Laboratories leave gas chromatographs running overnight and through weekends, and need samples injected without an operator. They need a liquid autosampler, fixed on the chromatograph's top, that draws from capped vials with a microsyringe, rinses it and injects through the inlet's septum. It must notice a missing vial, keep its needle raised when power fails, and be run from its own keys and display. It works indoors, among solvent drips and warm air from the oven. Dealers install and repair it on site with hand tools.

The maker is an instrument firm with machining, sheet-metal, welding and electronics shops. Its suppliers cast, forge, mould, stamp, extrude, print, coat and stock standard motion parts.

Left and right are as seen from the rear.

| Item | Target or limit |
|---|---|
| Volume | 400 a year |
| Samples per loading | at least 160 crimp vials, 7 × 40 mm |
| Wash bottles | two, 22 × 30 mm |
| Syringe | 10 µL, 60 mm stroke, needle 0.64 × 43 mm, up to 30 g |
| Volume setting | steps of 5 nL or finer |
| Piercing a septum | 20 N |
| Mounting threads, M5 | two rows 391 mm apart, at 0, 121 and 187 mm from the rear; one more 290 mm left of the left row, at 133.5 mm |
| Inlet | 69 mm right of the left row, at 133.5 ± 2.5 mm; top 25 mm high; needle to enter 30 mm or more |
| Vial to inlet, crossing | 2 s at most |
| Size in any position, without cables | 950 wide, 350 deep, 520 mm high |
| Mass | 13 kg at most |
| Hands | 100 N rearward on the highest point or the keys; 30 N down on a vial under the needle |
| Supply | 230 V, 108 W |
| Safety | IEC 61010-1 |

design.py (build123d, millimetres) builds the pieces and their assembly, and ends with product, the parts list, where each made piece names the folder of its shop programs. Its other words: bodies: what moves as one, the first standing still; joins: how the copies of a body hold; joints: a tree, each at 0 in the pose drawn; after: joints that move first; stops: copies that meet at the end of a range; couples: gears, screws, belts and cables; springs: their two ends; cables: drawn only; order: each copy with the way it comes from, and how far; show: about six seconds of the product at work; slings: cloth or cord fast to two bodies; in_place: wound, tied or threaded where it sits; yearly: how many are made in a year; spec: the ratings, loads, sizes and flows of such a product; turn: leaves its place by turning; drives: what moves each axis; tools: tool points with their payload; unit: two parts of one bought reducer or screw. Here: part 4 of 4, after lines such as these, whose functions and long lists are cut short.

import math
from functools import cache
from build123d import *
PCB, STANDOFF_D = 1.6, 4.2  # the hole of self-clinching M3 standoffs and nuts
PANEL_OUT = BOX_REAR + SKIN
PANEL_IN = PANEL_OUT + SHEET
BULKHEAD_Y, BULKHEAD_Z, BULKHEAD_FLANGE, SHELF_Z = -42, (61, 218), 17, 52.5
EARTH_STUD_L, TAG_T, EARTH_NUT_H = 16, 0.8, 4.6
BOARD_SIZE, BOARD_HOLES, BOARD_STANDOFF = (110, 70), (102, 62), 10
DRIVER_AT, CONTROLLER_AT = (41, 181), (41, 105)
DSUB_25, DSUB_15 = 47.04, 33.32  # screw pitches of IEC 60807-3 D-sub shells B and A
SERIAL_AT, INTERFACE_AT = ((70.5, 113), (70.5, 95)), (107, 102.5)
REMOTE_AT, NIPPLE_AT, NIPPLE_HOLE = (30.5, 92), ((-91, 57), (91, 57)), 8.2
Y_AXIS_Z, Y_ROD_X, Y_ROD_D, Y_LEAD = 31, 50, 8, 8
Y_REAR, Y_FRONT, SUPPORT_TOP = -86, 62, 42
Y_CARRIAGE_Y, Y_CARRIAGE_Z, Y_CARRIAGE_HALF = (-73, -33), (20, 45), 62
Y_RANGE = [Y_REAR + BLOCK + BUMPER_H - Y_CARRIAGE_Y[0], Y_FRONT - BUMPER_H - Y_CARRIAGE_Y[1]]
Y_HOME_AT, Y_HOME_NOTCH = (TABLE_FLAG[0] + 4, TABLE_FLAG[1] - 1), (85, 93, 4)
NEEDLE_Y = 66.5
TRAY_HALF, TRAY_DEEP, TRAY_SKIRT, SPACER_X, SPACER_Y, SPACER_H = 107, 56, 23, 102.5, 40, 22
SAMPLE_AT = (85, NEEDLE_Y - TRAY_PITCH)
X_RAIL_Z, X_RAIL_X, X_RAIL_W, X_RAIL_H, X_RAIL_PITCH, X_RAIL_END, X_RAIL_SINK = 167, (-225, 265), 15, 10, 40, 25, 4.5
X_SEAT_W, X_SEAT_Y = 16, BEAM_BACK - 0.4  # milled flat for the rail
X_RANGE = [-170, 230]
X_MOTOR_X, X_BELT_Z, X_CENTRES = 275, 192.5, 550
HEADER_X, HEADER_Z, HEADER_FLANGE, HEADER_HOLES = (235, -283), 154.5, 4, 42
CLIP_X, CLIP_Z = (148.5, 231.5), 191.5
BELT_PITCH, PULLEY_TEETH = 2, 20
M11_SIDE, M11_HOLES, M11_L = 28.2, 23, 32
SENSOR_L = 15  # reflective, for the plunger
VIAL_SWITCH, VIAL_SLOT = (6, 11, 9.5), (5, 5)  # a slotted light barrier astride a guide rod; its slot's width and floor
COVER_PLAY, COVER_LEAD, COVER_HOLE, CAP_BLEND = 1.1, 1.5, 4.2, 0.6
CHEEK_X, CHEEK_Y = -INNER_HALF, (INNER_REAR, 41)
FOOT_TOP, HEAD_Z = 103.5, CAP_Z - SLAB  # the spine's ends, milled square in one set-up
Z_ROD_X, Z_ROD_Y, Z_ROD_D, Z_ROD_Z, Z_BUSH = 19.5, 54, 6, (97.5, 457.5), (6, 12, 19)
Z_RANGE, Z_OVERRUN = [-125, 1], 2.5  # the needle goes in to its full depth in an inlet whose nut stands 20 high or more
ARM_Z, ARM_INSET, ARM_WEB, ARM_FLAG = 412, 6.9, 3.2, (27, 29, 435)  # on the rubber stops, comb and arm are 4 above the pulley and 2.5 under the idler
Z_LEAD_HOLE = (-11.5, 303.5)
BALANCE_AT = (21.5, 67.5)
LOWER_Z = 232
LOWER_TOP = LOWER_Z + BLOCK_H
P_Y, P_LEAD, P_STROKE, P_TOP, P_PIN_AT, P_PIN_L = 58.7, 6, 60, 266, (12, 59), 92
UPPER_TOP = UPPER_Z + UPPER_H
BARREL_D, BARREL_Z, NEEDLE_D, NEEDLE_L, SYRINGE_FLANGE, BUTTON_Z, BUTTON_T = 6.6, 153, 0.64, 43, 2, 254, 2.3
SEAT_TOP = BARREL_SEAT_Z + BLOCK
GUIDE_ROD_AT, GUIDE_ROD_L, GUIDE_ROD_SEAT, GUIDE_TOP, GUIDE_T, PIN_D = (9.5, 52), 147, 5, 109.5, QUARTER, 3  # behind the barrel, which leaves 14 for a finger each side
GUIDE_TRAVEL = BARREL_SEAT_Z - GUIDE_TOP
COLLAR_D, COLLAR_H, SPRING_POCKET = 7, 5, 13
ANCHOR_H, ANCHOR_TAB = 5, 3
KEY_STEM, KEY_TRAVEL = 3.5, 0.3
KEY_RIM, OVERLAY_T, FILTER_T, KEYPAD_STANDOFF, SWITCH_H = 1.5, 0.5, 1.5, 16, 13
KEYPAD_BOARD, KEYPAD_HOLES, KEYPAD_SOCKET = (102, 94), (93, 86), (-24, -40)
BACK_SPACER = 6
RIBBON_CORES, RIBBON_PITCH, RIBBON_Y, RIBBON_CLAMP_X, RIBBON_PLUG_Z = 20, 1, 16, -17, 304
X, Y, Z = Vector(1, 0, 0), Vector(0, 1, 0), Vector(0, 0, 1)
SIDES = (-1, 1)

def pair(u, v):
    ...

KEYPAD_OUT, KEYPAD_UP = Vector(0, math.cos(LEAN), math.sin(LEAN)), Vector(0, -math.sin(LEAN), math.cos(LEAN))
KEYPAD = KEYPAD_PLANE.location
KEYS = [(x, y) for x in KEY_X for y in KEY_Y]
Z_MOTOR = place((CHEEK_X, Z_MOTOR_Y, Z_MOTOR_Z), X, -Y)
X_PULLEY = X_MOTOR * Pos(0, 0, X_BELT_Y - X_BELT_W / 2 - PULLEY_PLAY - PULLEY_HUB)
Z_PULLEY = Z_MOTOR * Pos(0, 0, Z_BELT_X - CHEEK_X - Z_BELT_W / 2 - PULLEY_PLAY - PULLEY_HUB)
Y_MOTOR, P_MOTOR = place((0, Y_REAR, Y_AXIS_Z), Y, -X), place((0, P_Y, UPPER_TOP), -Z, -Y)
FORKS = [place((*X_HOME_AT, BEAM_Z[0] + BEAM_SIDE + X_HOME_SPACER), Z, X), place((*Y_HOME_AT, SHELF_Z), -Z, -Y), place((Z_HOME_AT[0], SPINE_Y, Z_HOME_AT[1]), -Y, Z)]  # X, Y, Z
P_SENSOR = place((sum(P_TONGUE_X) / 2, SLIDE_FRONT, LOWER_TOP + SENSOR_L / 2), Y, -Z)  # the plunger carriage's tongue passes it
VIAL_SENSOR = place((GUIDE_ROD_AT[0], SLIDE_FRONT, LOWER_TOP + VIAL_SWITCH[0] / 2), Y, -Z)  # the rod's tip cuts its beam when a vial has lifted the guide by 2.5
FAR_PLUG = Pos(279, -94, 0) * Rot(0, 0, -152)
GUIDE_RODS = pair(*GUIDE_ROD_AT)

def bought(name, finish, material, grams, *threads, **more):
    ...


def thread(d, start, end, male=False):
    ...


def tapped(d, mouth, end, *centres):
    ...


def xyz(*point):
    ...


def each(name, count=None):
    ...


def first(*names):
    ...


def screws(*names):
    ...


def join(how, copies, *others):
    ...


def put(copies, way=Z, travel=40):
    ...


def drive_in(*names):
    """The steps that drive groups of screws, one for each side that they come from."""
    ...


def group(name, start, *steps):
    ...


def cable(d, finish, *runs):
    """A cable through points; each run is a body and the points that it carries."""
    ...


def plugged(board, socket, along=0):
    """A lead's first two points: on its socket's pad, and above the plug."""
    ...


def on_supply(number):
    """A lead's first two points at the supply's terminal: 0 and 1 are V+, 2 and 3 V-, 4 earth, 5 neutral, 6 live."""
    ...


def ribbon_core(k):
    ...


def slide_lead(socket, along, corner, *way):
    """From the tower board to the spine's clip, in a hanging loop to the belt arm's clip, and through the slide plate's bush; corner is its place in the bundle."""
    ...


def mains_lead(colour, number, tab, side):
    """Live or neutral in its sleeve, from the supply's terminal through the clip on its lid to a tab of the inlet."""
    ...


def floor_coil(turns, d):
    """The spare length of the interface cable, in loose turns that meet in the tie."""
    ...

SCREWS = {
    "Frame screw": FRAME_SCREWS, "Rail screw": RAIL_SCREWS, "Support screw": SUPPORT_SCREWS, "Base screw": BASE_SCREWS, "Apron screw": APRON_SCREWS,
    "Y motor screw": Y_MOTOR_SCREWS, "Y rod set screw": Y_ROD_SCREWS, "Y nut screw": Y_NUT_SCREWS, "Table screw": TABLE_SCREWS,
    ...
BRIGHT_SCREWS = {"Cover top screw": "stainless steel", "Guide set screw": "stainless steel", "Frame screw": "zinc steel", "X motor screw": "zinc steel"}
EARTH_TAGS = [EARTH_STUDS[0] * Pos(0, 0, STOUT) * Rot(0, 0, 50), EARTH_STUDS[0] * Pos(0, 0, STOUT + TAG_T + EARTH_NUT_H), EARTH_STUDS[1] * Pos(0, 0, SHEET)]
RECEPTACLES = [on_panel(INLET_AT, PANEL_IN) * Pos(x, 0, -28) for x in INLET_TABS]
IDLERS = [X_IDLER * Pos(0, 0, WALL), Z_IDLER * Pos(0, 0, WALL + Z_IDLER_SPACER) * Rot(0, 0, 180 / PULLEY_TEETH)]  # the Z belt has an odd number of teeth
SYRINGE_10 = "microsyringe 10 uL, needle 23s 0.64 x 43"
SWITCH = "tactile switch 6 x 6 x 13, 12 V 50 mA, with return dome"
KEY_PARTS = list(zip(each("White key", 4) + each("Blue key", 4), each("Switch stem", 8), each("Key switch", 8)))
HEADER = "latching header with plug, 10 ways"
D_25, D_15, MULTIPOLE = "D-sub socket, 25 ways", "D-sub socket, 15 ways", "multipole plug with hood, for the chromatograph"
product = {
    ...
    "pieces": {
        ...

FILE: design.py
        "Interface plug": bought("D-sub plug, 15 ways, with hood and thumb screws", "#5a5650 plastic", "plastic", 30,
                                 *[thread(3, (*at, 0), (*at, -3.5), male=True) for at in pair(DSUB_15 / 2, 0)]),
        "Far plug": bought(MULTIPOLE, "black plastic", "plastic", 44),
        "Far plug screw": bought(MULTIPOLE, "zinc steel", "steel", 0.5),
        "Cable tie": bought("cable tie 4 x 100", "black plastic", "PA6", 0.5),
        "Remote socket": bought("round panel socket M8, 4 ways", "#55524c plastic", "plastic", 6, thread(8, (0, 0, 0), (0, 0, -10), male=True)),
        "Nipple": bought("bulkhead hose nipple M8", "nickel", "brass", 9, thread(8, (0, 0, 0), (0, 0, -9), male=True)),
        "Nipple seal": bought("flat sealing ring DIN 7603 8 x 11.5 x 1, copper, for M8", "copper", "copper", 0.5),
        "Nipple cap": bought("dust cap 7", "#24508f plastic", "TPE", 1),
        "Header": bought(HEADER, "black plastic", "plastic", 7),
        "Ribbon tail": bought(HEADER, "#b4b4b4 plastic", "PVC", 2),
        "Ribbon plug": bought("flat cable plug with flange, 20 ways at 2 mm, 1 A a contact", "black plastic", "plastic", 5),
        "Ribbon clamp": bought("self-adhesive flat cable clamp", "black plastic", "PA6", 1),
        "Cable clip": bought("self-adhesive cable clip 5", "white plastic", "PA6", 1),
        "Lead clip": bought("self-adhesive cable clip 4", "white plastic", "PA6", 0.4),
        "Wall grommet": bought("rubber grommet 16 x 12, panel 3", "black rubber", "rubber", 1, flexible=True),
        "Bulkhead grommet": bought("rubber grommet 16 x 12, panel 2", "black rubber", "rubber", 1, flexible=True),
        "Cheek bush": bought("snap-in cable bush 12.7 x 11, panel 4.8", "black plastic", "PA6", 0.3),
        "Slide bush": bought("snap-in cable bush 12.7 x 11, panel 3.4", "black plastic", "PA6", 0.3),
        "Display": bought("LCD module 16 x 2, 5 V 0.1 W", "dark grey plastic", "FR4", 32),
        "Display spacer": bought("round spacer 2.2 x 4 x 5", "brass", "brass", 0.3),
        "Keypad post": bought("hexagon spacer M3 x 6, male and female", "brass", "brass", 1, thread(3, (0, 0, 0), (0, 0, -5), male=True), *tapped(3, BACK_SPACER, 0.5, (0, 0))),
        "Key switch": bought(SWITCH, "black plastic", "plastic", 0.25),
        "Switch stem": bought(SWITCH, "black plastic", "plastic", 0.12),
        "Tray spacer": bought("hexagon spacer M3 x 22", "aluminium", "aluminium", 1, *tapped(3, 0, SPACER_H, (0, 0))),
        "Syringe barrel": bought(SYRINGE_10, "clear", "glass", 7),
        "Syringe needle": bought(SYRINGE_10, "stainless steel", "stainless steel", 0.1),
        "Syringe plunger": bought(SYRINGE_10, "stainless steel", "stainless steel", 1.2),
        "Sample vial": bought("crimp vial 7 x 40", "clear", "glass", 1.5, prop=True),
        "Sample cap": bought("crimp vial 7 x 40", "aluminium", "aluminium", 0.1, prop=True),
        "Wash vial": bought("wash vial 22 x 30", "clear", "glass", 5),
        "Wash cap": bought("wash vial 22 x 30", "aluminium", "aluminium", 0.8),
        "Y bumper": {"bought": "FOOT 10x3"},
        "Z bumper": {"bought": "FOOT 10x3"},
        "Tray pin": {"bought": "ISO2338 4x8"},
        "Spine dowel": {"bought": "ISO2338 3x10"},
        "Block dowel": {"bought": "ISO2338 2.5x6"},
        "Seat dowel": {"bought": "ISO2338 2.5x8"},
        "Buffer pin": {"bought": "ISO2338 4x16"},
        "Board standoff": {"bought": f"STANDOFF M3x{BOARD_STANDOFF}"},
        "Tower standoff": {"bought": f"STANDOFF M3x{BOARD_STANDOFF}"},
        "Keypad standoff": {"bought": f"STANDOFF M3x{KEYPAD_STANDOFF}"},
        "Earth stud": {"bought": f"STUD M4x{EARTH_STUD_L}"},
        "Earth nut": bought("serrated flange nut M4, class 8, zinc plated", "zinc steel", "steel", 1.5, *tapped(4, 0, EARTH_NUT_H, (0, 0))),
        **{f"{piece} nut": {"bought": "CLINCH M3"} for piece in ("Bulkhead", "Hem", "Bracket")},
        "Display nut": {"bought": "ISO4032 M2"},
        "Switch nut": {"bought": "ISO4032 M3"},
        **{f"{piece} washer": {"bought": "ISO7089 M3"} for piece in ("Y motor", "X clamp", "Z clamp")},
        "Frame washer": {"bought": "ISO7089 M4"},
        "Panel nut": {"bought": "ISO4035 M8"},
        "Blanking nut": {"bought": "DIN1587 M8", "finish": "stainless steel"},
        **{name: {"bought": f"{s.standard} M{s.d}x{s.length}", **({"finish": BRIGHT_SCREWS[name]} if name in BRIGHT_SCREWS else {})} for name, s in SCREWS.items()},
    },
    "bodies": {
        "frame": [],
        "x rotor": [*first("X motor shaft", "Pulley"), *each("Pulley set screw")[:2]],
        "x idler": ["Idler wheel-1"],
        "tower": [*first("X block", "X carriage", "Belt comb", "Spine", "Cheek", "Tower floor", "Foot plate", "Head plate", "Z motor", "Z motor plate", "Z belt", "Tower board", "Ribbon plug",
                         "Z bumper", "Front shell", "Rear shell", "Tower cap", "Idler spacer", "Cheek bush", "Lead clip"),
                  "Idler slide-2", "Z idler hub-1", "Home switch-3", *each("Spring anchor", 4)[2:], *each("Z clamp washer", 2),
                  *each("Spine dowel", 2), *each("Seat dowel", 4), *each("Tower standoff", 2), *each("Z rod", 2), *each("Z buffer", 2), *each("Balance spring", 2),
                  *screws("Carriage screw", "X comb screw", "Spine screw", "Foot screw", "Head screw", "Cheek screw", "Floor screw", "Z motor screw", "Z idler screw", "Z clamp screw",
                          "Z tension screw", "Z sensor screw", "Z rod set screw", "Tower board screw", "Plug screw", "Cover side screw", "Cover top screw", "Cover foot screw")],
        "z rotor": ["Z motor shaft-1", "Z pulley-1", *each("Pulley set screw")[2:]],
        "z idler": ["Z idler wheel-1"],
        "slide": [*first("Slide plate", "Lower block", "Upper block", "Belt arm", "Upper clip", "Lower clip", "Flange leaf", "P motor", "Syringe barrel", "Syringe needle", "Slide bush"),
                  "Z comb-1", "Lead clip-2", *each("Spring anchor", 2), *first("Sensor", "Vial switch"), *each("Z bush", 4), *each("Block dowel", 4), *each("P rod", 2),
                  *each("Guide spring", 2), *screws("Block screw", "Clip screw", "Leaf screw", "Arm screw", "Z comb screw", "P motor screw", "P sensor screw", "Vial sensor screw")],
        "p rotor": ["P lead screw-1"],
        "plunger": [*first("Plunger carriage", "P nut", "Ball plunger", "Syringe plunger"), *screws("P nut screw")],
        "guide": [*first("Needle guide", "Guide nose"), *each("Guide rod", 2), *each("Collar", 2), *screws("Collar set screw", "Guide set screw")],
        "y rotor": ["Y lead screw-1"],
        "tray": [*first("Tray carriage", "Y nut", "Table", "Tray floor", "Tray top", "Sample vial", "Sample cap"), *each("Y bush", 2), *each("Tray pin", 2), *each("Tray spacer", 4),
                 *screws("Y nut screw", "Table screw", "Tray floor screw", "Tray top screw")],
        **{f"key {k + 1}": [key, stem] for k, (key, stem, _) in enumerate(KEY_PARTS)},
    },
    "joins": [
        *join("weld", [*each("Cross bar", 2), *first("Left stub", "Stub")], "Front bar-1"),
        *join("weld", [*each("Ledge", 2), "Cross bar-1"], "Rear strip-1"),
        *[[ledge, stub, "weld"] for ledge, stub in zip(each("Ledge", 2), first("Left stub", "Stub"))],
        *join("weld", first("Front shell", "Tower cap"), "Rear shell-1"),
        ["Tower cap-1", "Front shell-1", "weld"],
        ["Wall grommet-1", "Left wall-1", "snap"], ["Wall grommet-2", "Right wall-1", "snap"],
        *join("snap", each("Bulkhead grommet", 2), "Bulkhead-1"),
        *join("snap", ["Syringe barrel-1"], "Upper clip-1", "Lower clip-1"),
        ["Cheek bush-1", "Cheek-1", "snap"], ["Slide bush-1", "Slide plate-1", "snap"],
        *join("press", [*each("Board standoff", 8), *each("Bulkhead nut", 6), "Earth stud-1"], "Bulkhead-1"),
        *join("press", ["Hem nut-1", "Earth stud-2"], "Rear panel-1"),
        *join("press", each("Bracket nut", 4), "Keypad bracket-1"),
        *join("press", each("Tower standoff", 2), "Cheek-1"),
        *join("press", each("Keypad standoff", 4), "Keypad housing-1"),
        *[[cap, nipple, "press"] for cap, nipple in zip(each("Nipple cap", 2), each("Nipple", 2))],
        *join("press", each("Glide", 2), "Front support-1"),
        *join("press", each("Tray pin", 2), "Table-1"),
        *join("press", each("Spine dowel", 2), "X carriage-1"),
        *join("press", each("Seat dowel", 4), "Spine-1"),
        *join("press", each("Buffer pin", 2), "Beam-1"),
        *[[buffer, pin, "press"] for buffer, pin in zip(each("X buffer", 2), each("Buffer pin", 2))],
        *join("press", each("Block dowel", 2), "Lower block-1"),
        *join("press", each("Block dowel", 4)[2:], "Upper block-1"),
        *join("press", each("Receptacle", 3), "Mains inlet-1"),
        *[[buffer, rod, "press"] for buffer, rod in zip(each("Z buffer", 2), each("Z rod", 2))],
        *join("press", each("P rod", 2), "Lower block-1"),
        ["Guide nose-1", "Needle guide-1", "press"],
        # Retaining compound, since a press would pinch the balls; it sets with the rods through the bushes, which lines them up
        *join("glue", each("Y bush", 2), "Tray carriage-1"),
        *join("glue", each("Z bush", 4)[:2], "Lower block-1"),
        *join("glue", each("Z bush", 4)[2:], "Upper block-1"),
        # Self-adhesive parts and double-sided tape, which peels for service
        *join("glue", each("Y bumper", 4)[:2], "Rear support-1"),
        *join("glue", each("Y bumper", 4)[2:], "Front support-1"),
        *join("glue", [*each("Cable clip", 2), "Ribbon clamp-1"], "Beam-1"),

        ["Cable clip-3", "Power supply-1", "glue"], ["Lead clip-1", "Spine-1", "glue"], ["Lead clip-2", "Belt arm-1", "glue"],
        *join("glue", first("Keypad housing", "Display filter"), "Overlay-1"),
        *join("glue", ["Bellows-1"], "Idler end cap-1", "X carriage-1"),
        *join("glue", ["Bellows-2"], "Motor end cap-1", "X carriage-1"),
        ["Z bumper-1", "Head plate-1", "glue"], ["Rating plate-1", "Rear panel-1", "glue"],
        # Thread lock, which a key undoes; every other screw in metal that rides on an axis has it too
        *join("glue", each("Pulley set screw")[:2], "Pulley-1"),
        *join("glue", each("Pulley set screw")[2:], "Z pulley-1"),
        *join("glue", each("Guide set screw"), "Needle guide-1"),
        ["X idler screw-1", "Idler slide-1", "glue"], ["Z idler screw-1", "Idler slide-2", "glue"],
        *[[key, stem, "press"] for key, stem, _ in KEY_PARTS],
        *join("solder", each("Key switch", 8), "Keypad board-1"),
        ["Tray floor-1", "Table-1", "rests"], ["Sample vial-1", "Tray floor-1", "rests"],
        *join("rests", each("Wash vial", 2), "Wash holder-1"),
    ],
    "joints": [
        {"name": "x", "type": "slide", "on": "frame", "moves": "tower", "at": [0, X_SEAT_Y + X_RAIL_H, X_RAIL_Z], "axis": [1, 0, 0], "range": X_RANGE},
        {"name": "y", "type": "slide", "on": "frame", "moves": "tray", "at": [Y_ROD_X, Y_CARRIAGE_Y[1], Y_AXIS_Z], "axis": [0, 1, 0], "range": Y_RANGE},
        # No latch holds Z: the controller gives the whole stroke only over an inlet, and stops at -56 over the tray
        {"name": "z", "type": "slide", "on": "tower", "moves": "slide", "at": [Z_ROD_X, Z_ROD_Y, LOWER_TOP], "axis": [0, 0, 1], "range": Z_RANGE, "after": {"x": 200, "needle guide": GUIDE_TRAVEL}},
        {"name": "plunger", "type": "slide", "on": "slide", "moves": "plunger", "at": [*P_PIN_AT, P_TOP], "axis": [0, 0, 1], "range": [0, P_STROKE]},
        {"name": "needle guide", "type": "slide", "on": "slide", "moves": "guide", "at": [*GUIDE_ROD_AT, SEAT_TOP], "axis": [0, 0, 1], "range": [0, GUIDE_TRAVEL]},
        {"name": "x rotor", "type": "hinge", "on": "frame", "moves": "x rotor", "at": xyz(X_PULLEY.position), "axis": [0, -1, 0]},
        {"name": "x idler", "type": "hinge", "on": "frame", "moves": "x idler", "at": xyz(IDLERS[0].position), "axis": [0, -1, 0]},
        {"name": "z rotor", "type": "hinge", "on": "tower", "moves": "z rotor", "at": xyz(Z_PULLEY.position), "axis": [1, 0, 0]},
        {"name": "z idler", "type": "hinge", "on": "tower", "moves": "z idler", "at": xyz(IDLERS[1].position), "axis": [1, 0, 0]},
        {"name": "y rotor", "type": "hinge", "on": "frame", "moves": "y rotor", "at": xyz(Y_MOTOR.position), "axis": [0, -1, 0]},
        {"name": "p rotor", "type": "hinge", "on": "slide", "moves": "p rotor", "at": xyz(P_MOTOR.position), "axis": [0, 0, -1]},
        *[{"name": f"key {k + 1}", "type": "slide", "on": "frame", "moves": f"key {k + 1}", "at": xyz((KEYPAD * Pos(*at)).position), "axis": xyz(-KEYPAD_OUT), "range": [0, KEY_TRAVEL]}
          for k, at in enumerate(KEYS)],
    ],
    "stops": [
        {"joint": "x", "at": X_RANGE[0], "between": ["Belt comb-1", "X buffer-1"]},
        {"joint": "x", "at": X_RANGE[1], "between": ["Belt comb-1", "X buffer-2"]},
        {"joint": "y", "at": Y_RANGE[0], "between": ["Tray carriage-1", "Y bumper-1"]},
        {"joint": "y", "at": Y_RANGE[1], "between": ["Tray carriage-1", "Y bumper-3"]},
        {"joint": "z", "at": Z_RANGE[0], "between": ["Z bush-1", "Z buffer-1"]},
        {"joint": "z", "at": Z_RANGE[1], "between": ["Slide plate-1", "Z bumper-1"]},
        {"joint": "plunger", "at": 0, "between": ["Plunger carriage-1", "Lower block-1"]},
        {"joint": "plunger", "at": P_STROKE, "between": ["P nut screw-1", "Upper block-1"]},
        {"joint": "needle guide", "at": 0, "between": ["Collar-1", "Lower clip-1"]},
        {"joint": "needle guide", "at": GUIDE_TRAVEL, "between": ["Needle guide-1", "Lower clip-1"]},
    ],
    "couples": [
        {"follows": "x rotor", "drive": "x", "ratio": 360 / (PULLEY_TEETH * BELT_PITCH), "between": ["Pulley-1", "Belt comb-1"], "belt": "X belt-1"},
        {"follows": "x idler", "drive": "x rotor", "between": ["Idler wheel-1", "Pulley-1"], "belt": "X belt-1"},
        {"follows": "z rotor", "drive": "z", "ratio": 360 / (PULLEY_TEETH * BELT_PITCH), "between": ["Z pulley-1", "Z comb-1"], "belt": "Z belt-1"},
        {"follows": "z idler", "drive": "z rotor", "between": ["Z idler wheel-1", "Z pulley-1"], "belt": "Z belt-1"},
        {"follows": "y rotor", "drive": "y", "ratio": 360 / Y_LEAD, "between": ["Y lead screw-1", "Y nut-1"], "unit": True},
        {"follows": "p rotor", "drive": "plunger", "ratio": 360 / P_LEAD, "between": ["P lead screw-1", "P nut-1"], "unit": True},
    ],
    "drives": [
        {"joint": "x", "by": ["X motor-1", "X motor shaft-1"], "rated": 26, "peak": 50, "speed": 250},
        {"joint": "y", "by": ["Y motor-1", "Y lead screw-1"], "rated": 30, "peak": 45, "speed": 80},
        {"joint": "z", "by": ["Z motor-1", "Z motor shaft-1"], "rated": 35, "peak": 50, "speed": 200},
        {"joint": "plunger", "by": ["P motor-1", "P lead screw-1"], "rated": 10, "peak": 25, "speed": 120},
    ],
    "tools": [{"on": "Syringe needle-1", "at": [0, NEEDLE_Y, BARREL_Z - NEEDLE_L], "payload_kg": 0.03}],
    "slings": [[bellows, "frame", "tower"] for bellows in each("Bellows", 2)],  # they fold with X, but the buffers stop it before they are taut
    "springs": [
        *[{"copy": copy, "from": ["slide", [*at, LOWER_TOP + ANCHOR_H]], "to": ["tower", [*at, HEAD_Z - ANCHOR_H]]} for copy, at in zip(each("Balance spring", 2), pair(*BALANCE_AT))],
        *[{"copy": copy, "from": ["guide", [*at, SEAT_TOP + COLLAR_H]], "to": ["slide", [*at, LOWER_Z + SPRING_POCKET]]} for copy, at in zip(each("Guide spring", 2), GUIDE_RODS)],
    ],
    # Rails: 230 V 0.6 A from the inlet's fuse and switch to the supply, in sleeved wires; 24 V 4.5 A from the supply to the driver board's 3 A fuse,
    #   and through its relay to the choppers; 5 V 0.5 A from the driver board's converter, by the link cable, to controller, keypad and sensors.
    # Earth: bulkhead and rear panel each have a stud and a wire from the inlet, and the supply's 0 V is earthed. The bare hood is screwed to the bulkhead's
    #   bare tabs, and walls and base to bulkhead and rear support through screw seats that are masked from anodising. Beam and tower carry 24 V only.
    # Motors, each on a 2 A chopper of the driver board: X (1.4 A peak, A1) by the black cable along the beam, Y (1.4 A, A2) by its own lead,
    #   Z (1.4 A, A3) and plunger (0.95 A, A4) by the flat cable and the tower board. Its cores and contacts bear 1 A each: Z has two for each end
    #   of a winding, at 0.7 A, and the plunger one. There are no brakes, encoders or fans.
    # Sensors, on inputs of the controller: X home by the beam's header, Y home by its own lead; Z home, plunger home and vial by
    #   three cores of the flat cable and the link cable.
    # Stop: the stop key, or a break in keypad lead or link cable, clears a latch on the driver board. Its relay cuts the choppers' 24 V and shorts
    #   their rail through a resistor, which brakes the motors. Only the start key sets the latch again.
    "cables": [
        mains_lead("brown plastic", 6, 0, -1), mains_lead("blue plastic", 5, 2, 1),
        cable(2, "#9ab52a plastic", ("frame", *[(RECEPTACLES[1] * Pos(0, high, -3)).position for high in (10, 18)], (-20, -98, 138), (-42, -94, 170), (-62, -76, 200), (-74, -56, 214),
                                     (-86, -48, 222), *[(EARTH_TAGS[0] * Pos(x, 0, 2.15)).position for x in (20, 15)])),
        cable(2, "#9ab52a plastic", ("frame", *on_supply(4), (-69, -77, 189), (-72, -64, 201), *[(EARTH_TAGS[1] * Pos(x, 0, 2.15)).position for x in (25, 15)])),
        cable(2, "#9ab52a plastic", ("frame", *[(RECEPTACLES[1] * Pos(0, high, -7)).position for high in (10, 15)], (-13, -80, 120), (-14, -78, 100), (-24, -84, 86), (-48, -92, 72), (-66, -106, 58),
                                     *[(EARTH_TAGS[2] * Pos(x, 0, 2.15)).position for x in (25, 15)])),
        cable(2, "#9ab52a plastic", ("frame", *on_supply(3), on_supply(3)[1] - X * 4.75 - Y * 5, *on_supply(4)[::-1])),
        cable(2, "red plastic", ("frame", *on_supply(0), (-20, -78, 172), (-10, -72, 165), *plugged("driver", "power", -2.54)[::-1])),
        cable(2, "black plastic", ("frame", *on_supply(2), (-38, -83, 172), (-8, -78, 160), *plugged("driver", "power", 2.54)[::-1])),
        cable(1, "grey plastic", ("frame", *plugged("driver", "link"), (DRIVER_AT[0], -72, 143), *plugged("controller", "link")[::-1])),
        *[cable(2, "grey plastic", ("frame", *plugged("driver", "y motor", 2.5 * s), (76 + s, -78, 138), (52 + s, -88, 80), (16, -108 + s, 68), (1, -114 + s, 61), (0, -114 + s, 50))) for s in SIDES],
        cable(1.6, "grey plastic", ("frame", *plugged("controller", "y home"), (50, -74, 71), (74, -90, 64), (86, -95, 56), *[(sum(Y_HOME_NOTCH[:2]) / 2, y, SHELF_Z - 2) for y in (Y_REAR - 2, Y_REAR + 10)],
                                    (90, -65, 47), *[(FORKS[1] * Pos(0, back, 7)).position for back in (-7, -3)])),
        *[cable(1, "grey plastic", ("frame", *plugged("controller", "serial", off), (64 + off, -80, 82), (x, -102, z - 2), (x, PANEL_IN + 10, z))) for off, (x, z) in zip(SIDES, SERIAL_AT)],
        cable(3, "grey plastic", ("frame", *plugged("controller", "ready"), (92, -84, 94), (INTERFACE_AT[0], -104, INTERFACE_AT[1]), (INTERFACE_AT[0], PANEL_IN + 10, INTERFACE_AT[1]))),
        cable(2, "grey plastic", ("frame", *plugged("controller", "remote"), (27, -82, 84), (REMOTE_AT[0], -104, REMOTE_AT[1]), (REMOTE_AT[0], PANEL_OUT + 10, REMOTE_AT[1]))),
        cable(5, "black rubber", ("frame", *plugged("driver", "x motor"), (92, -72, 196), (105, -64, 184), (108, -48, 182), (108, -38, 182), (113, -27, 182), (125, -23, 182), (133, -21, 183),
                                  (139, -11, 188), (CLIP_X[0], -4.5, CLIP_Z), (CLIP_X[1], -4.5, CLIP_Z), (238, -6, CLIP_Z), (X_MOTOR_X - 31, -9.5, X_BELT_Z))),
        cable(3, "black rubber", ("frame", *plugged("controller", "keypad"), (92, -70, 121), (105, -62, 120), (108, -48, 119.7), (108, -38, 119.7), (97, -24, 119.7), (-120, -23, 119.7),
                                  (-136, -22, 119.7), (-165, 2, 129), (-215, 14, 129.5), (-232, 36, 128), (-233.5, 58, 140),
                                  *[(KEYPAD * Pos(*KEYPAD_SOCKET, -KEYPAD_STANDOFF - PCB - deep)).position for deep in (9, 1)])),
        cable(3, "black rubber", ("frame", *plugged("controller", "x home"), (93, -69, 112), (105, -61, 115.5), (108, -48, 116.3), (108, -38, 116.3), (97, -24, 116.3), (-120, -23, 116.3),
                                  (-136, -22, 116.3), (-168, 6, 126), (-215, 12, 127), (-240, 8, 123), (-257, 6, 120), (-270, 1, 119), (-274, -10, 130), (-274, -17, 146),
                                  (HEADER_X[1] + 9, -10, HEADER_Z))),
        cable(1.6, "grey plastic", ("frame", (FORKS[0] * Pos(-10, 0, 1.7)).position, (-226, 12, 139), (-262, 12, 142), (-278, 13, 151), (HEADER_X[1], 7, HEADER_Z), (HEADER_X[1], 0, HEADER_Z))),
        cable(4, "#85858f plastic", ("frame", (INTERFACE_AT[0], PANEL_OUT - 51, INTERFACE_AT[1]), (108, -184, 94), (118, -178, 56), (134, -180, 16), (151, -196, 2), (180, -219, 2),
                                     (212, -228, 2), (224, -212, 2), (219, -190, 3), *floor_coil(4, 4), (198, -152, 16), (190, -127, 4), (205, -103, 2), (236, -98, 4),
                                     (257, -116, 22), (282, -146, 24), (301, -138, 14), (FAR_PLUG * Pos(0, 32, 8)).position)),
        *[ribbon_core(k) for k in range(RIBBON_CORES)],
        *[cable(3.5, "black plastic", ("tower", *plugged("tower", "ribbon", 1.2 * s), (-1 + 2 * s, -28, 328), (-6 + s, -25, 299 - 2 * s), (-16, -9, 290 - 2 * s), (-18.7, 4 + 2 * s, 294 - 2 * s),
                                       (-20.5, RIBBON_Y - 2 + 3 * s, RIBBON_PLUG_Z - 1), (CHEEK_X, RIBBON_Y + 3 * s, RIBBON_PLUG_Z))) for s in SIDES],
        *[cable(2, "black plastic", ("tower", *plugged("tower", "z motor", 2.5 * s), (-4, -12 + s, 315), (-13, Z_LEAD_HOLE[0] + s, Z_LEAD_HOLE[1]),
                                     (CHEEK_X - 2, Z_LEAD_HOLE[0] + s, Z_LEAD_HOLE[1]), (-36, -9 + s, 300), (Z_MOTOR * Rot(0, 0, -60) * Pos(31, s, -9.5)).position)) for s in SIDES],
        cable(1.6, "grey plastic", ("tower", *plugged("tower", "z home"), (4, -16, 380), (20, -6, 412), (18, 18, 432), *[(FORKS[2] * Pos(0, back, 7)).position for back in (-9, -3)])),
        *[slide_lead("p motor", 2.5 * s, (-1, s), (3, 53 + s, ARM_Z - 4 + s), (0, 55 + s, ARM_Z - 16), (0, 55 + s, UPPER_TOP + M11_L)) for s in SIDES],
        slide_lead("p home", 0, (1, -1), (11, 48, 409), (22.4, 46.5, 386), (22.6, 42.6, 366), (22.6, 42.6, 354), (22.6, 42.6, 328), (22.6, 42.6, 308), (22.4, 46.5, 296), (10, 46.8, 286), (0, 46.8, 275),
                   (P_SENSOR * Pos(-SENSOR_L / 2, 0, 2.5)).position),
        slide_lead("vial", 0, (1, 1), (13, 48, 413), (24, 46.5, 392), (24.4, 42.6, 368), (24.4, 42.6, 354), (24.4, 42.6, 328), (24.4, 42.6, 300), (24, 46.5, 286), (12, 46.8, 273),
                   (VIAL_SENSOR * Pos(-VIAL_SWITCH[0] / 2, 0, 2.5)).position),
    ],
    "order": [
        {"put": ["Front bar-1"]},
        put(["Cross bar-2", *first("Left stub", "Stub")]), put("Cross bar-1"), put(each("Ledge", 2)), put("Rear strip-1"),

        group("tray carriage", "Tray carriage-1", put(each("Y bush", 2), Y, 45)),
        group("front support", "Front support-1", put(each("Y bumper", 4)[2:], -Y)),
        group("left wall", "Left wall-1", put("Wall grommet-1", -X), put("Foot rail-1", -X), put(each("Rail screw")[:3], X)),
        group("right wall", "Right wall-1", put("Wall grommet-2", X), put("Foot rail-2", X), put(each("Rail screw")[3:], -X)),
        group("chassis", "Rear support-1", put(first("Y motor", "Y lead screw"), -Y, 165), put(each("Y motor washer", 4), Y), *drive_in("Y motor screw"),
              put(each("Y bumper", 4)[:2], Y),
              put(each("Y rod", 2), Y), *drive_in("Y rod set screw"), put("@tray carriage", Y, 150), put("Y nut-1", Y, 115), *drive_in("Y nut screw"),
              put("@front support", Y), put("Base-1", -Z), *drive_in("Base screw"), put("@left wall", -X), put("@right wall", X), *drive_in("Support screw")),
        put("@chassis"), put(each("Frame washer", 4)), *drive_in("Frame screw"),
        put("Apron-1", Z, 12), *drive_in("Apron screw"), put(each("Glide", 2)), put("Wash holder-1", -X), *drive_in("Wash holder screw"),
        group("table", "Table-1", put(each("Tray pin", 2))),
        put("@table"), *drive_in("Table screw"),

        group("x carriage", "X carriage-1", put(each("Spine dowel", 2), Y)),
        group("x motor", first("X motor", "X motor plate", "X motor shaft"), put("Pulley-1", Y), put("Pulley set screw-1", Z), put("Pulley set screw-2", -X)),
        group("x idler", "Idler slide-1", put(first("Idler hub", "Idler wheel"), Y), *drive_in("X idler screw")),
        group("beam", "Beam-1", put(each("Switch spacer", 2), Z, 10), put("Home switch-1", Z, 10), *drive_in("X sensor screw"), put(each("Switch nut", 2), Z, 10),
              put("X rail-1", Y), *drive_in("X rail screw"), put("X block-1", X, 345), put(each("Buffer pin", 2), Y), put(each("X buffer", 2), Y),
              put("@x idler", Y), put("Idler end cap-1", -X), put("Motor end cap-1", X), *drive_in("End cap screw"), put("@x motor", -Y), *drive_in("X motor screw"),
              {"put": ["X belt-1"], "in_place": "threaded"}, *drive_in("X tension screw"), put(each("X clamp washer", 2), Y), *drive_in("X clamp screw"),
              {"put": ["Belt comb-1"], "path": [[0, 0, 1.5], [0, 40, 0]]}, put("@x carriage", Y), *drive_in("Carriage screw", "X comb screw"),
              put(["Header-1", "Ribbon tail-1"], -Y), put("Header-2", -Y), *drive_in("Header screw"), put(each("Cable clip", 2), -Y), put("Ribbon clamp-1")),
        put("@beam", Y, 60), *drive_in("Beam screw"),

        group("bulkhead", "Bulkhead-1", put(each("Bulkhead nut", 6)[:2], X), put(each("Bulkhead nut", 6)[2:4], -X), put(each("Bulkhead nut", 6)[4:], -Z),
              put([*each("Board standoff", 8), "Earth stud-1", *each("Bulkhead grommet", 2)], Y),
              put("Earth ring terminal-1", -Y), put("Earth nut-1", -Y), put("Earth ring terminal-2", -Y), put("Earth nut-2", -Y), put("Power supply-1", -Y), put("Cable clip-3", -Y),
              put("Home switch-2", -Z), *drive_in("Supply screw", "Y sensor screw"), put(first("Driver board", "Controller board"), -Y), *drive_in("Board screw")),
        {"put": ["@bulkhead"], "path": [[0, -5, 0], [0, 0, 200]]}, *drive_in("Bulkhead screw", "Shelf screw"),
        group("rear panel", "Rear panel-1", put("Hem nut-1", Y), put("Earth stud-2", -Y), put("Earth ring terminal-3", Y), put("Earth nut-3", Y),
              put(first("Interface socket", "Interface insulator"), Y), *[put(list(unit), Y) for unit in zip(each("Serial socket", 2), each("Serial insulator", 2))],
              put("Mains inlet-1", Y), *drive_in("Inlet screw"), put(each("Receptacle", 3), Y),
              put([*each("Jack post", 6), *each("Nipple", 2), *first("Remote socket", "Rating plate")], -Y),
              put(["Panel nut-1", *each("Nipple seal", 2)], Y), put(each("Blanking nut", 2), Y), put(each("Nipple cap", 2), -Y)),
        put("@rear panel", -Y), *drive_in("Panel screw"), put("Hood-1", Z, 115), *drive_in("Hem screw", "Roof screw"),

        group("bracket", "Keypad bracket-1", put(each("Bracket nut", 4)[:2], -X), put(each("Bracket nut", 4)[2:], X)),
        put(each("Bellows", 2), Y), put("@bracket", Y), *drive_in("Bracket screw"),
        group("keypad board", "Keypad board-1", *[put([switch, stem], KEYPAD_OUT) for _, stem, switch in KEY_PARTS], put(each("Display spacer", 2), KEYPAD_OUT),
              put("Display-1", KEYPAD_OUT), *drive_in("Display screw"), put(each("Display nut", 2), -KEYPAD_OUT), put([key for key, *_ in KEY_PARTS], KEYPAD_OUT)),
        group("keypad", "Keypad housing-1", put(each("Keypad standoff", 4), KEYPAD_OUT), put("Overlay-1", KEYPAD_OUT),
              put("Display filter-1", -KEYPAD_OUT), put("@keypad board", -KEYPAD_OUT),
              put(each("Keypad post", 4), -KEYPAD_OUT), put("Keypad back-1", -KEYPAD_OUT), *drive_in("Keypad back screw")),
        put("@keypad", KEYPAD_OUT), *drive_in("Keypad screw"),

        group("z motor", first("Z motor", "Z motor plate", "Z motor shaft"), put("Z pulley-1", X), put("Pulley set screw-3", -Z), put("Pulley set screw-4", -Y)),
        group("cheek", "Cheek-1", put(each("Tower standoff", 2), -X), put(first("Tower board", "Cheek bush"), X), *drive_in("Tower board screw"), put("Ribbon plug-1", -X), *drive_in("Plug screw")),
        group("lower block", "Lower block-1", put([*each("Z bush", 2), *each("P rod", 2), *each("Spring anchor", 2)]), put(each("Block dowel", 2), -Y),
              put("Flange leaf-1", -Z), *drive_in("Leaf screw")),
        group("upper block", "Upper block-1", put(each("Z bush", 4)[2:], -Z), put(each("Block dowel", 4)[2:], -Y), put(first("P motor", "P lead screw"), Z, 100), *drive_in("P motor screw")),
        group("plunger carriage", "Plunger carriage-1", put("P nut-1"), *drive_in("P nut screw"), put("Ball plunger-1")),
        group("plunger drive", "@lower block", put("@plunger carriage", Z, 100), put("@upper block", Z, 100)),
        group("needle guide", "Needle guide-1", put("Guide nose-1", -Z), put(each("Guide rod", 2)), *drive_in("Guide set screw"), put("Lower clip-1", Z, 100),
              put(each("Collar", 2), Z, 90), *drive_in("Collar set screw"), put(each("Guide spring", 2), Z, 90)),
        group("slide", "Slide plate-1", put(first("Sensor", "Vial switch", "Upper clip"), Y), *drive_in("P sensor screw", "Vial sensor screw"), put("@plunger drive", Y), *drive_in("Block screw"),
              put("@needle guide", -Z, 100), *drive_in("Clip screw")),
        group("z idler", "Idler slide-2", put("Idler spacer-1", X), put(["Z idler hub-1", "Z idler wheel-1"], X), *drive_in("Z idler screw")),
        group("head", "Head plate-1", put(["Z bumper-1", *each("Spring anchor", 4)[2:]], -Z)),
        group("tower", "Spine-1", put(each("Seat dowel", 2), -Z), put(each("Seat dowel", 4)[2:]),
              put(first("Tower floor", "Lead clip"), -Y), *drive_in("Floor screw"), put("Foot plate-1", -Z), *drive_in("Foot screw"),
              put("@cheek", -X, 60), *drive_in("Cheek screw"), put("@z motor", -X), *drive_in("Z motor screw"), put(each("Z rod", 2)), put(each("Z buffer", 2), Z, 360),
              put("@slide", Z, 365), put("@z idler", X), put("@head"), *drive_in("Head screw", "Z rod set screw"),
              {"put": ["Z belt-1"], "in_place": "threaded"}, *drive_in("Z tension screw"), put(each("Z clamp washer", 2), X), *drive_in("Z clamp screw"),
              {"put": ["Z comb-1"], "path": [[0, -1.5, 0], [50, 0, 0]]}, {"put": ["Belt arm-1"], "path": [[12, 0, 0], [0, -8, 0], [45, 0, 0]]}, *drive_in("Z comb screw", "Arm screw"),
              put(["Home switch-3", "Lead clip-2"], X), *drive_in("Z sensor screw"), put("Slide bush-1", Y), put(each("Balance spring", 2), Y)),
        put("@tower", Y, 80), *drive_in("Spine screw"),
        group("cover", "Front shell-1", put("Rear shell-1", -Y), put("Tower cap-1")),
        {"put": ["@cover"], "path": [[COVER_PLAY / 2, 0, 0], [0, 0, 370]]}, *drive_in("Cover side screw", "Cover foot screw", "Cover top screw"),

        # The syringe goes through the window needle first, and is then swung up into its clips
        {"put": first("Syringe barrel", "Syringe needle", "Syringe plunger"), "turn": {"at": [0, NEEDLE_Y, BARREL_Z - NEEDLE_L], "axis": [1, 0, 0], "angle": -10}, "path": [[0, 6, 4], [0, 40, 0]]},
        group("tray", "Tray floor-1", put(each("Tray spacer", 4)), *drive_in("Tray floor screw"), put("Tray top-1"), *drive_in("Tray top screw"), put(first("Sample vial", "Sample cap"))),
        {"put": ["@tray"], "path": [[0, 0, 6], [0, 130, 0]]},
        put(first("Wash vial", "Wash cap")), put(["Wash vial-2", "Wash cap-2"]), put("Interface plug-1", -Y), put(["Far plug-1", *each("Far plug screw", 2)]), {"put": ["Cable tie-1"], "in_place": "tied"},
    ],
    "show": [
        {"move": {"x": SAMPLE_AT[0], "y": NEEDLE_Y - SAMPLE_AT[1]}, "seconds": 0.6},
        {"move": {"z": -9}, "seconds": 0.2},
        {"move": {"z": -46, "needle guide": 37}, "seconds": 0.3},
        {"move": {"plunger": 50}, "seconds": 0.8},
        {"move": {"z": -9, "needle guide": 0}, "seconds": 0.3},
        {"move": {"z": 0}, "seconds": 0.2},
        {"move": {"x": 220, "y": 90}, "seconds": 1.1},
        {"move": {"z": -73}, "seconds": 0.5},  # the guide lands on the nut of an inlet 25 high
        {"move": {"z": -109, "needle guide": 36}, "seconds": 0.3},
        {"move": {"plunger": 0}, "seconds": 0.5},
        {"move": {"z": -73, "needle guide": 0}, "seconds": 0.3},
        {"move": {"z": 0}, "seconds": 0.5},
        {"move": {"x": 0, "y": 0}, "seconds": 1.2},
    ],
    "spec": {
        "grams": 11000,
        "volts": 230, "watts": 108,
        # The needle's thrust, a full tray under the needle guide, and a hand that leans on the tower or the keypad
        "loads": [{"on": "Syringe needle-1", "newtons": 20, "way": xyz(Z)}, {"on": "Tray top-1", "newtons": 30, "way": xyz(-Z)},
                  {"on": "Tower cap-1", "newtons": 100, "way": xyz(-Y)}, {"on": "Keypad housing-1", "newtons": 100, "way": xyz(-KEYPAD_OUT)}],
    },
}
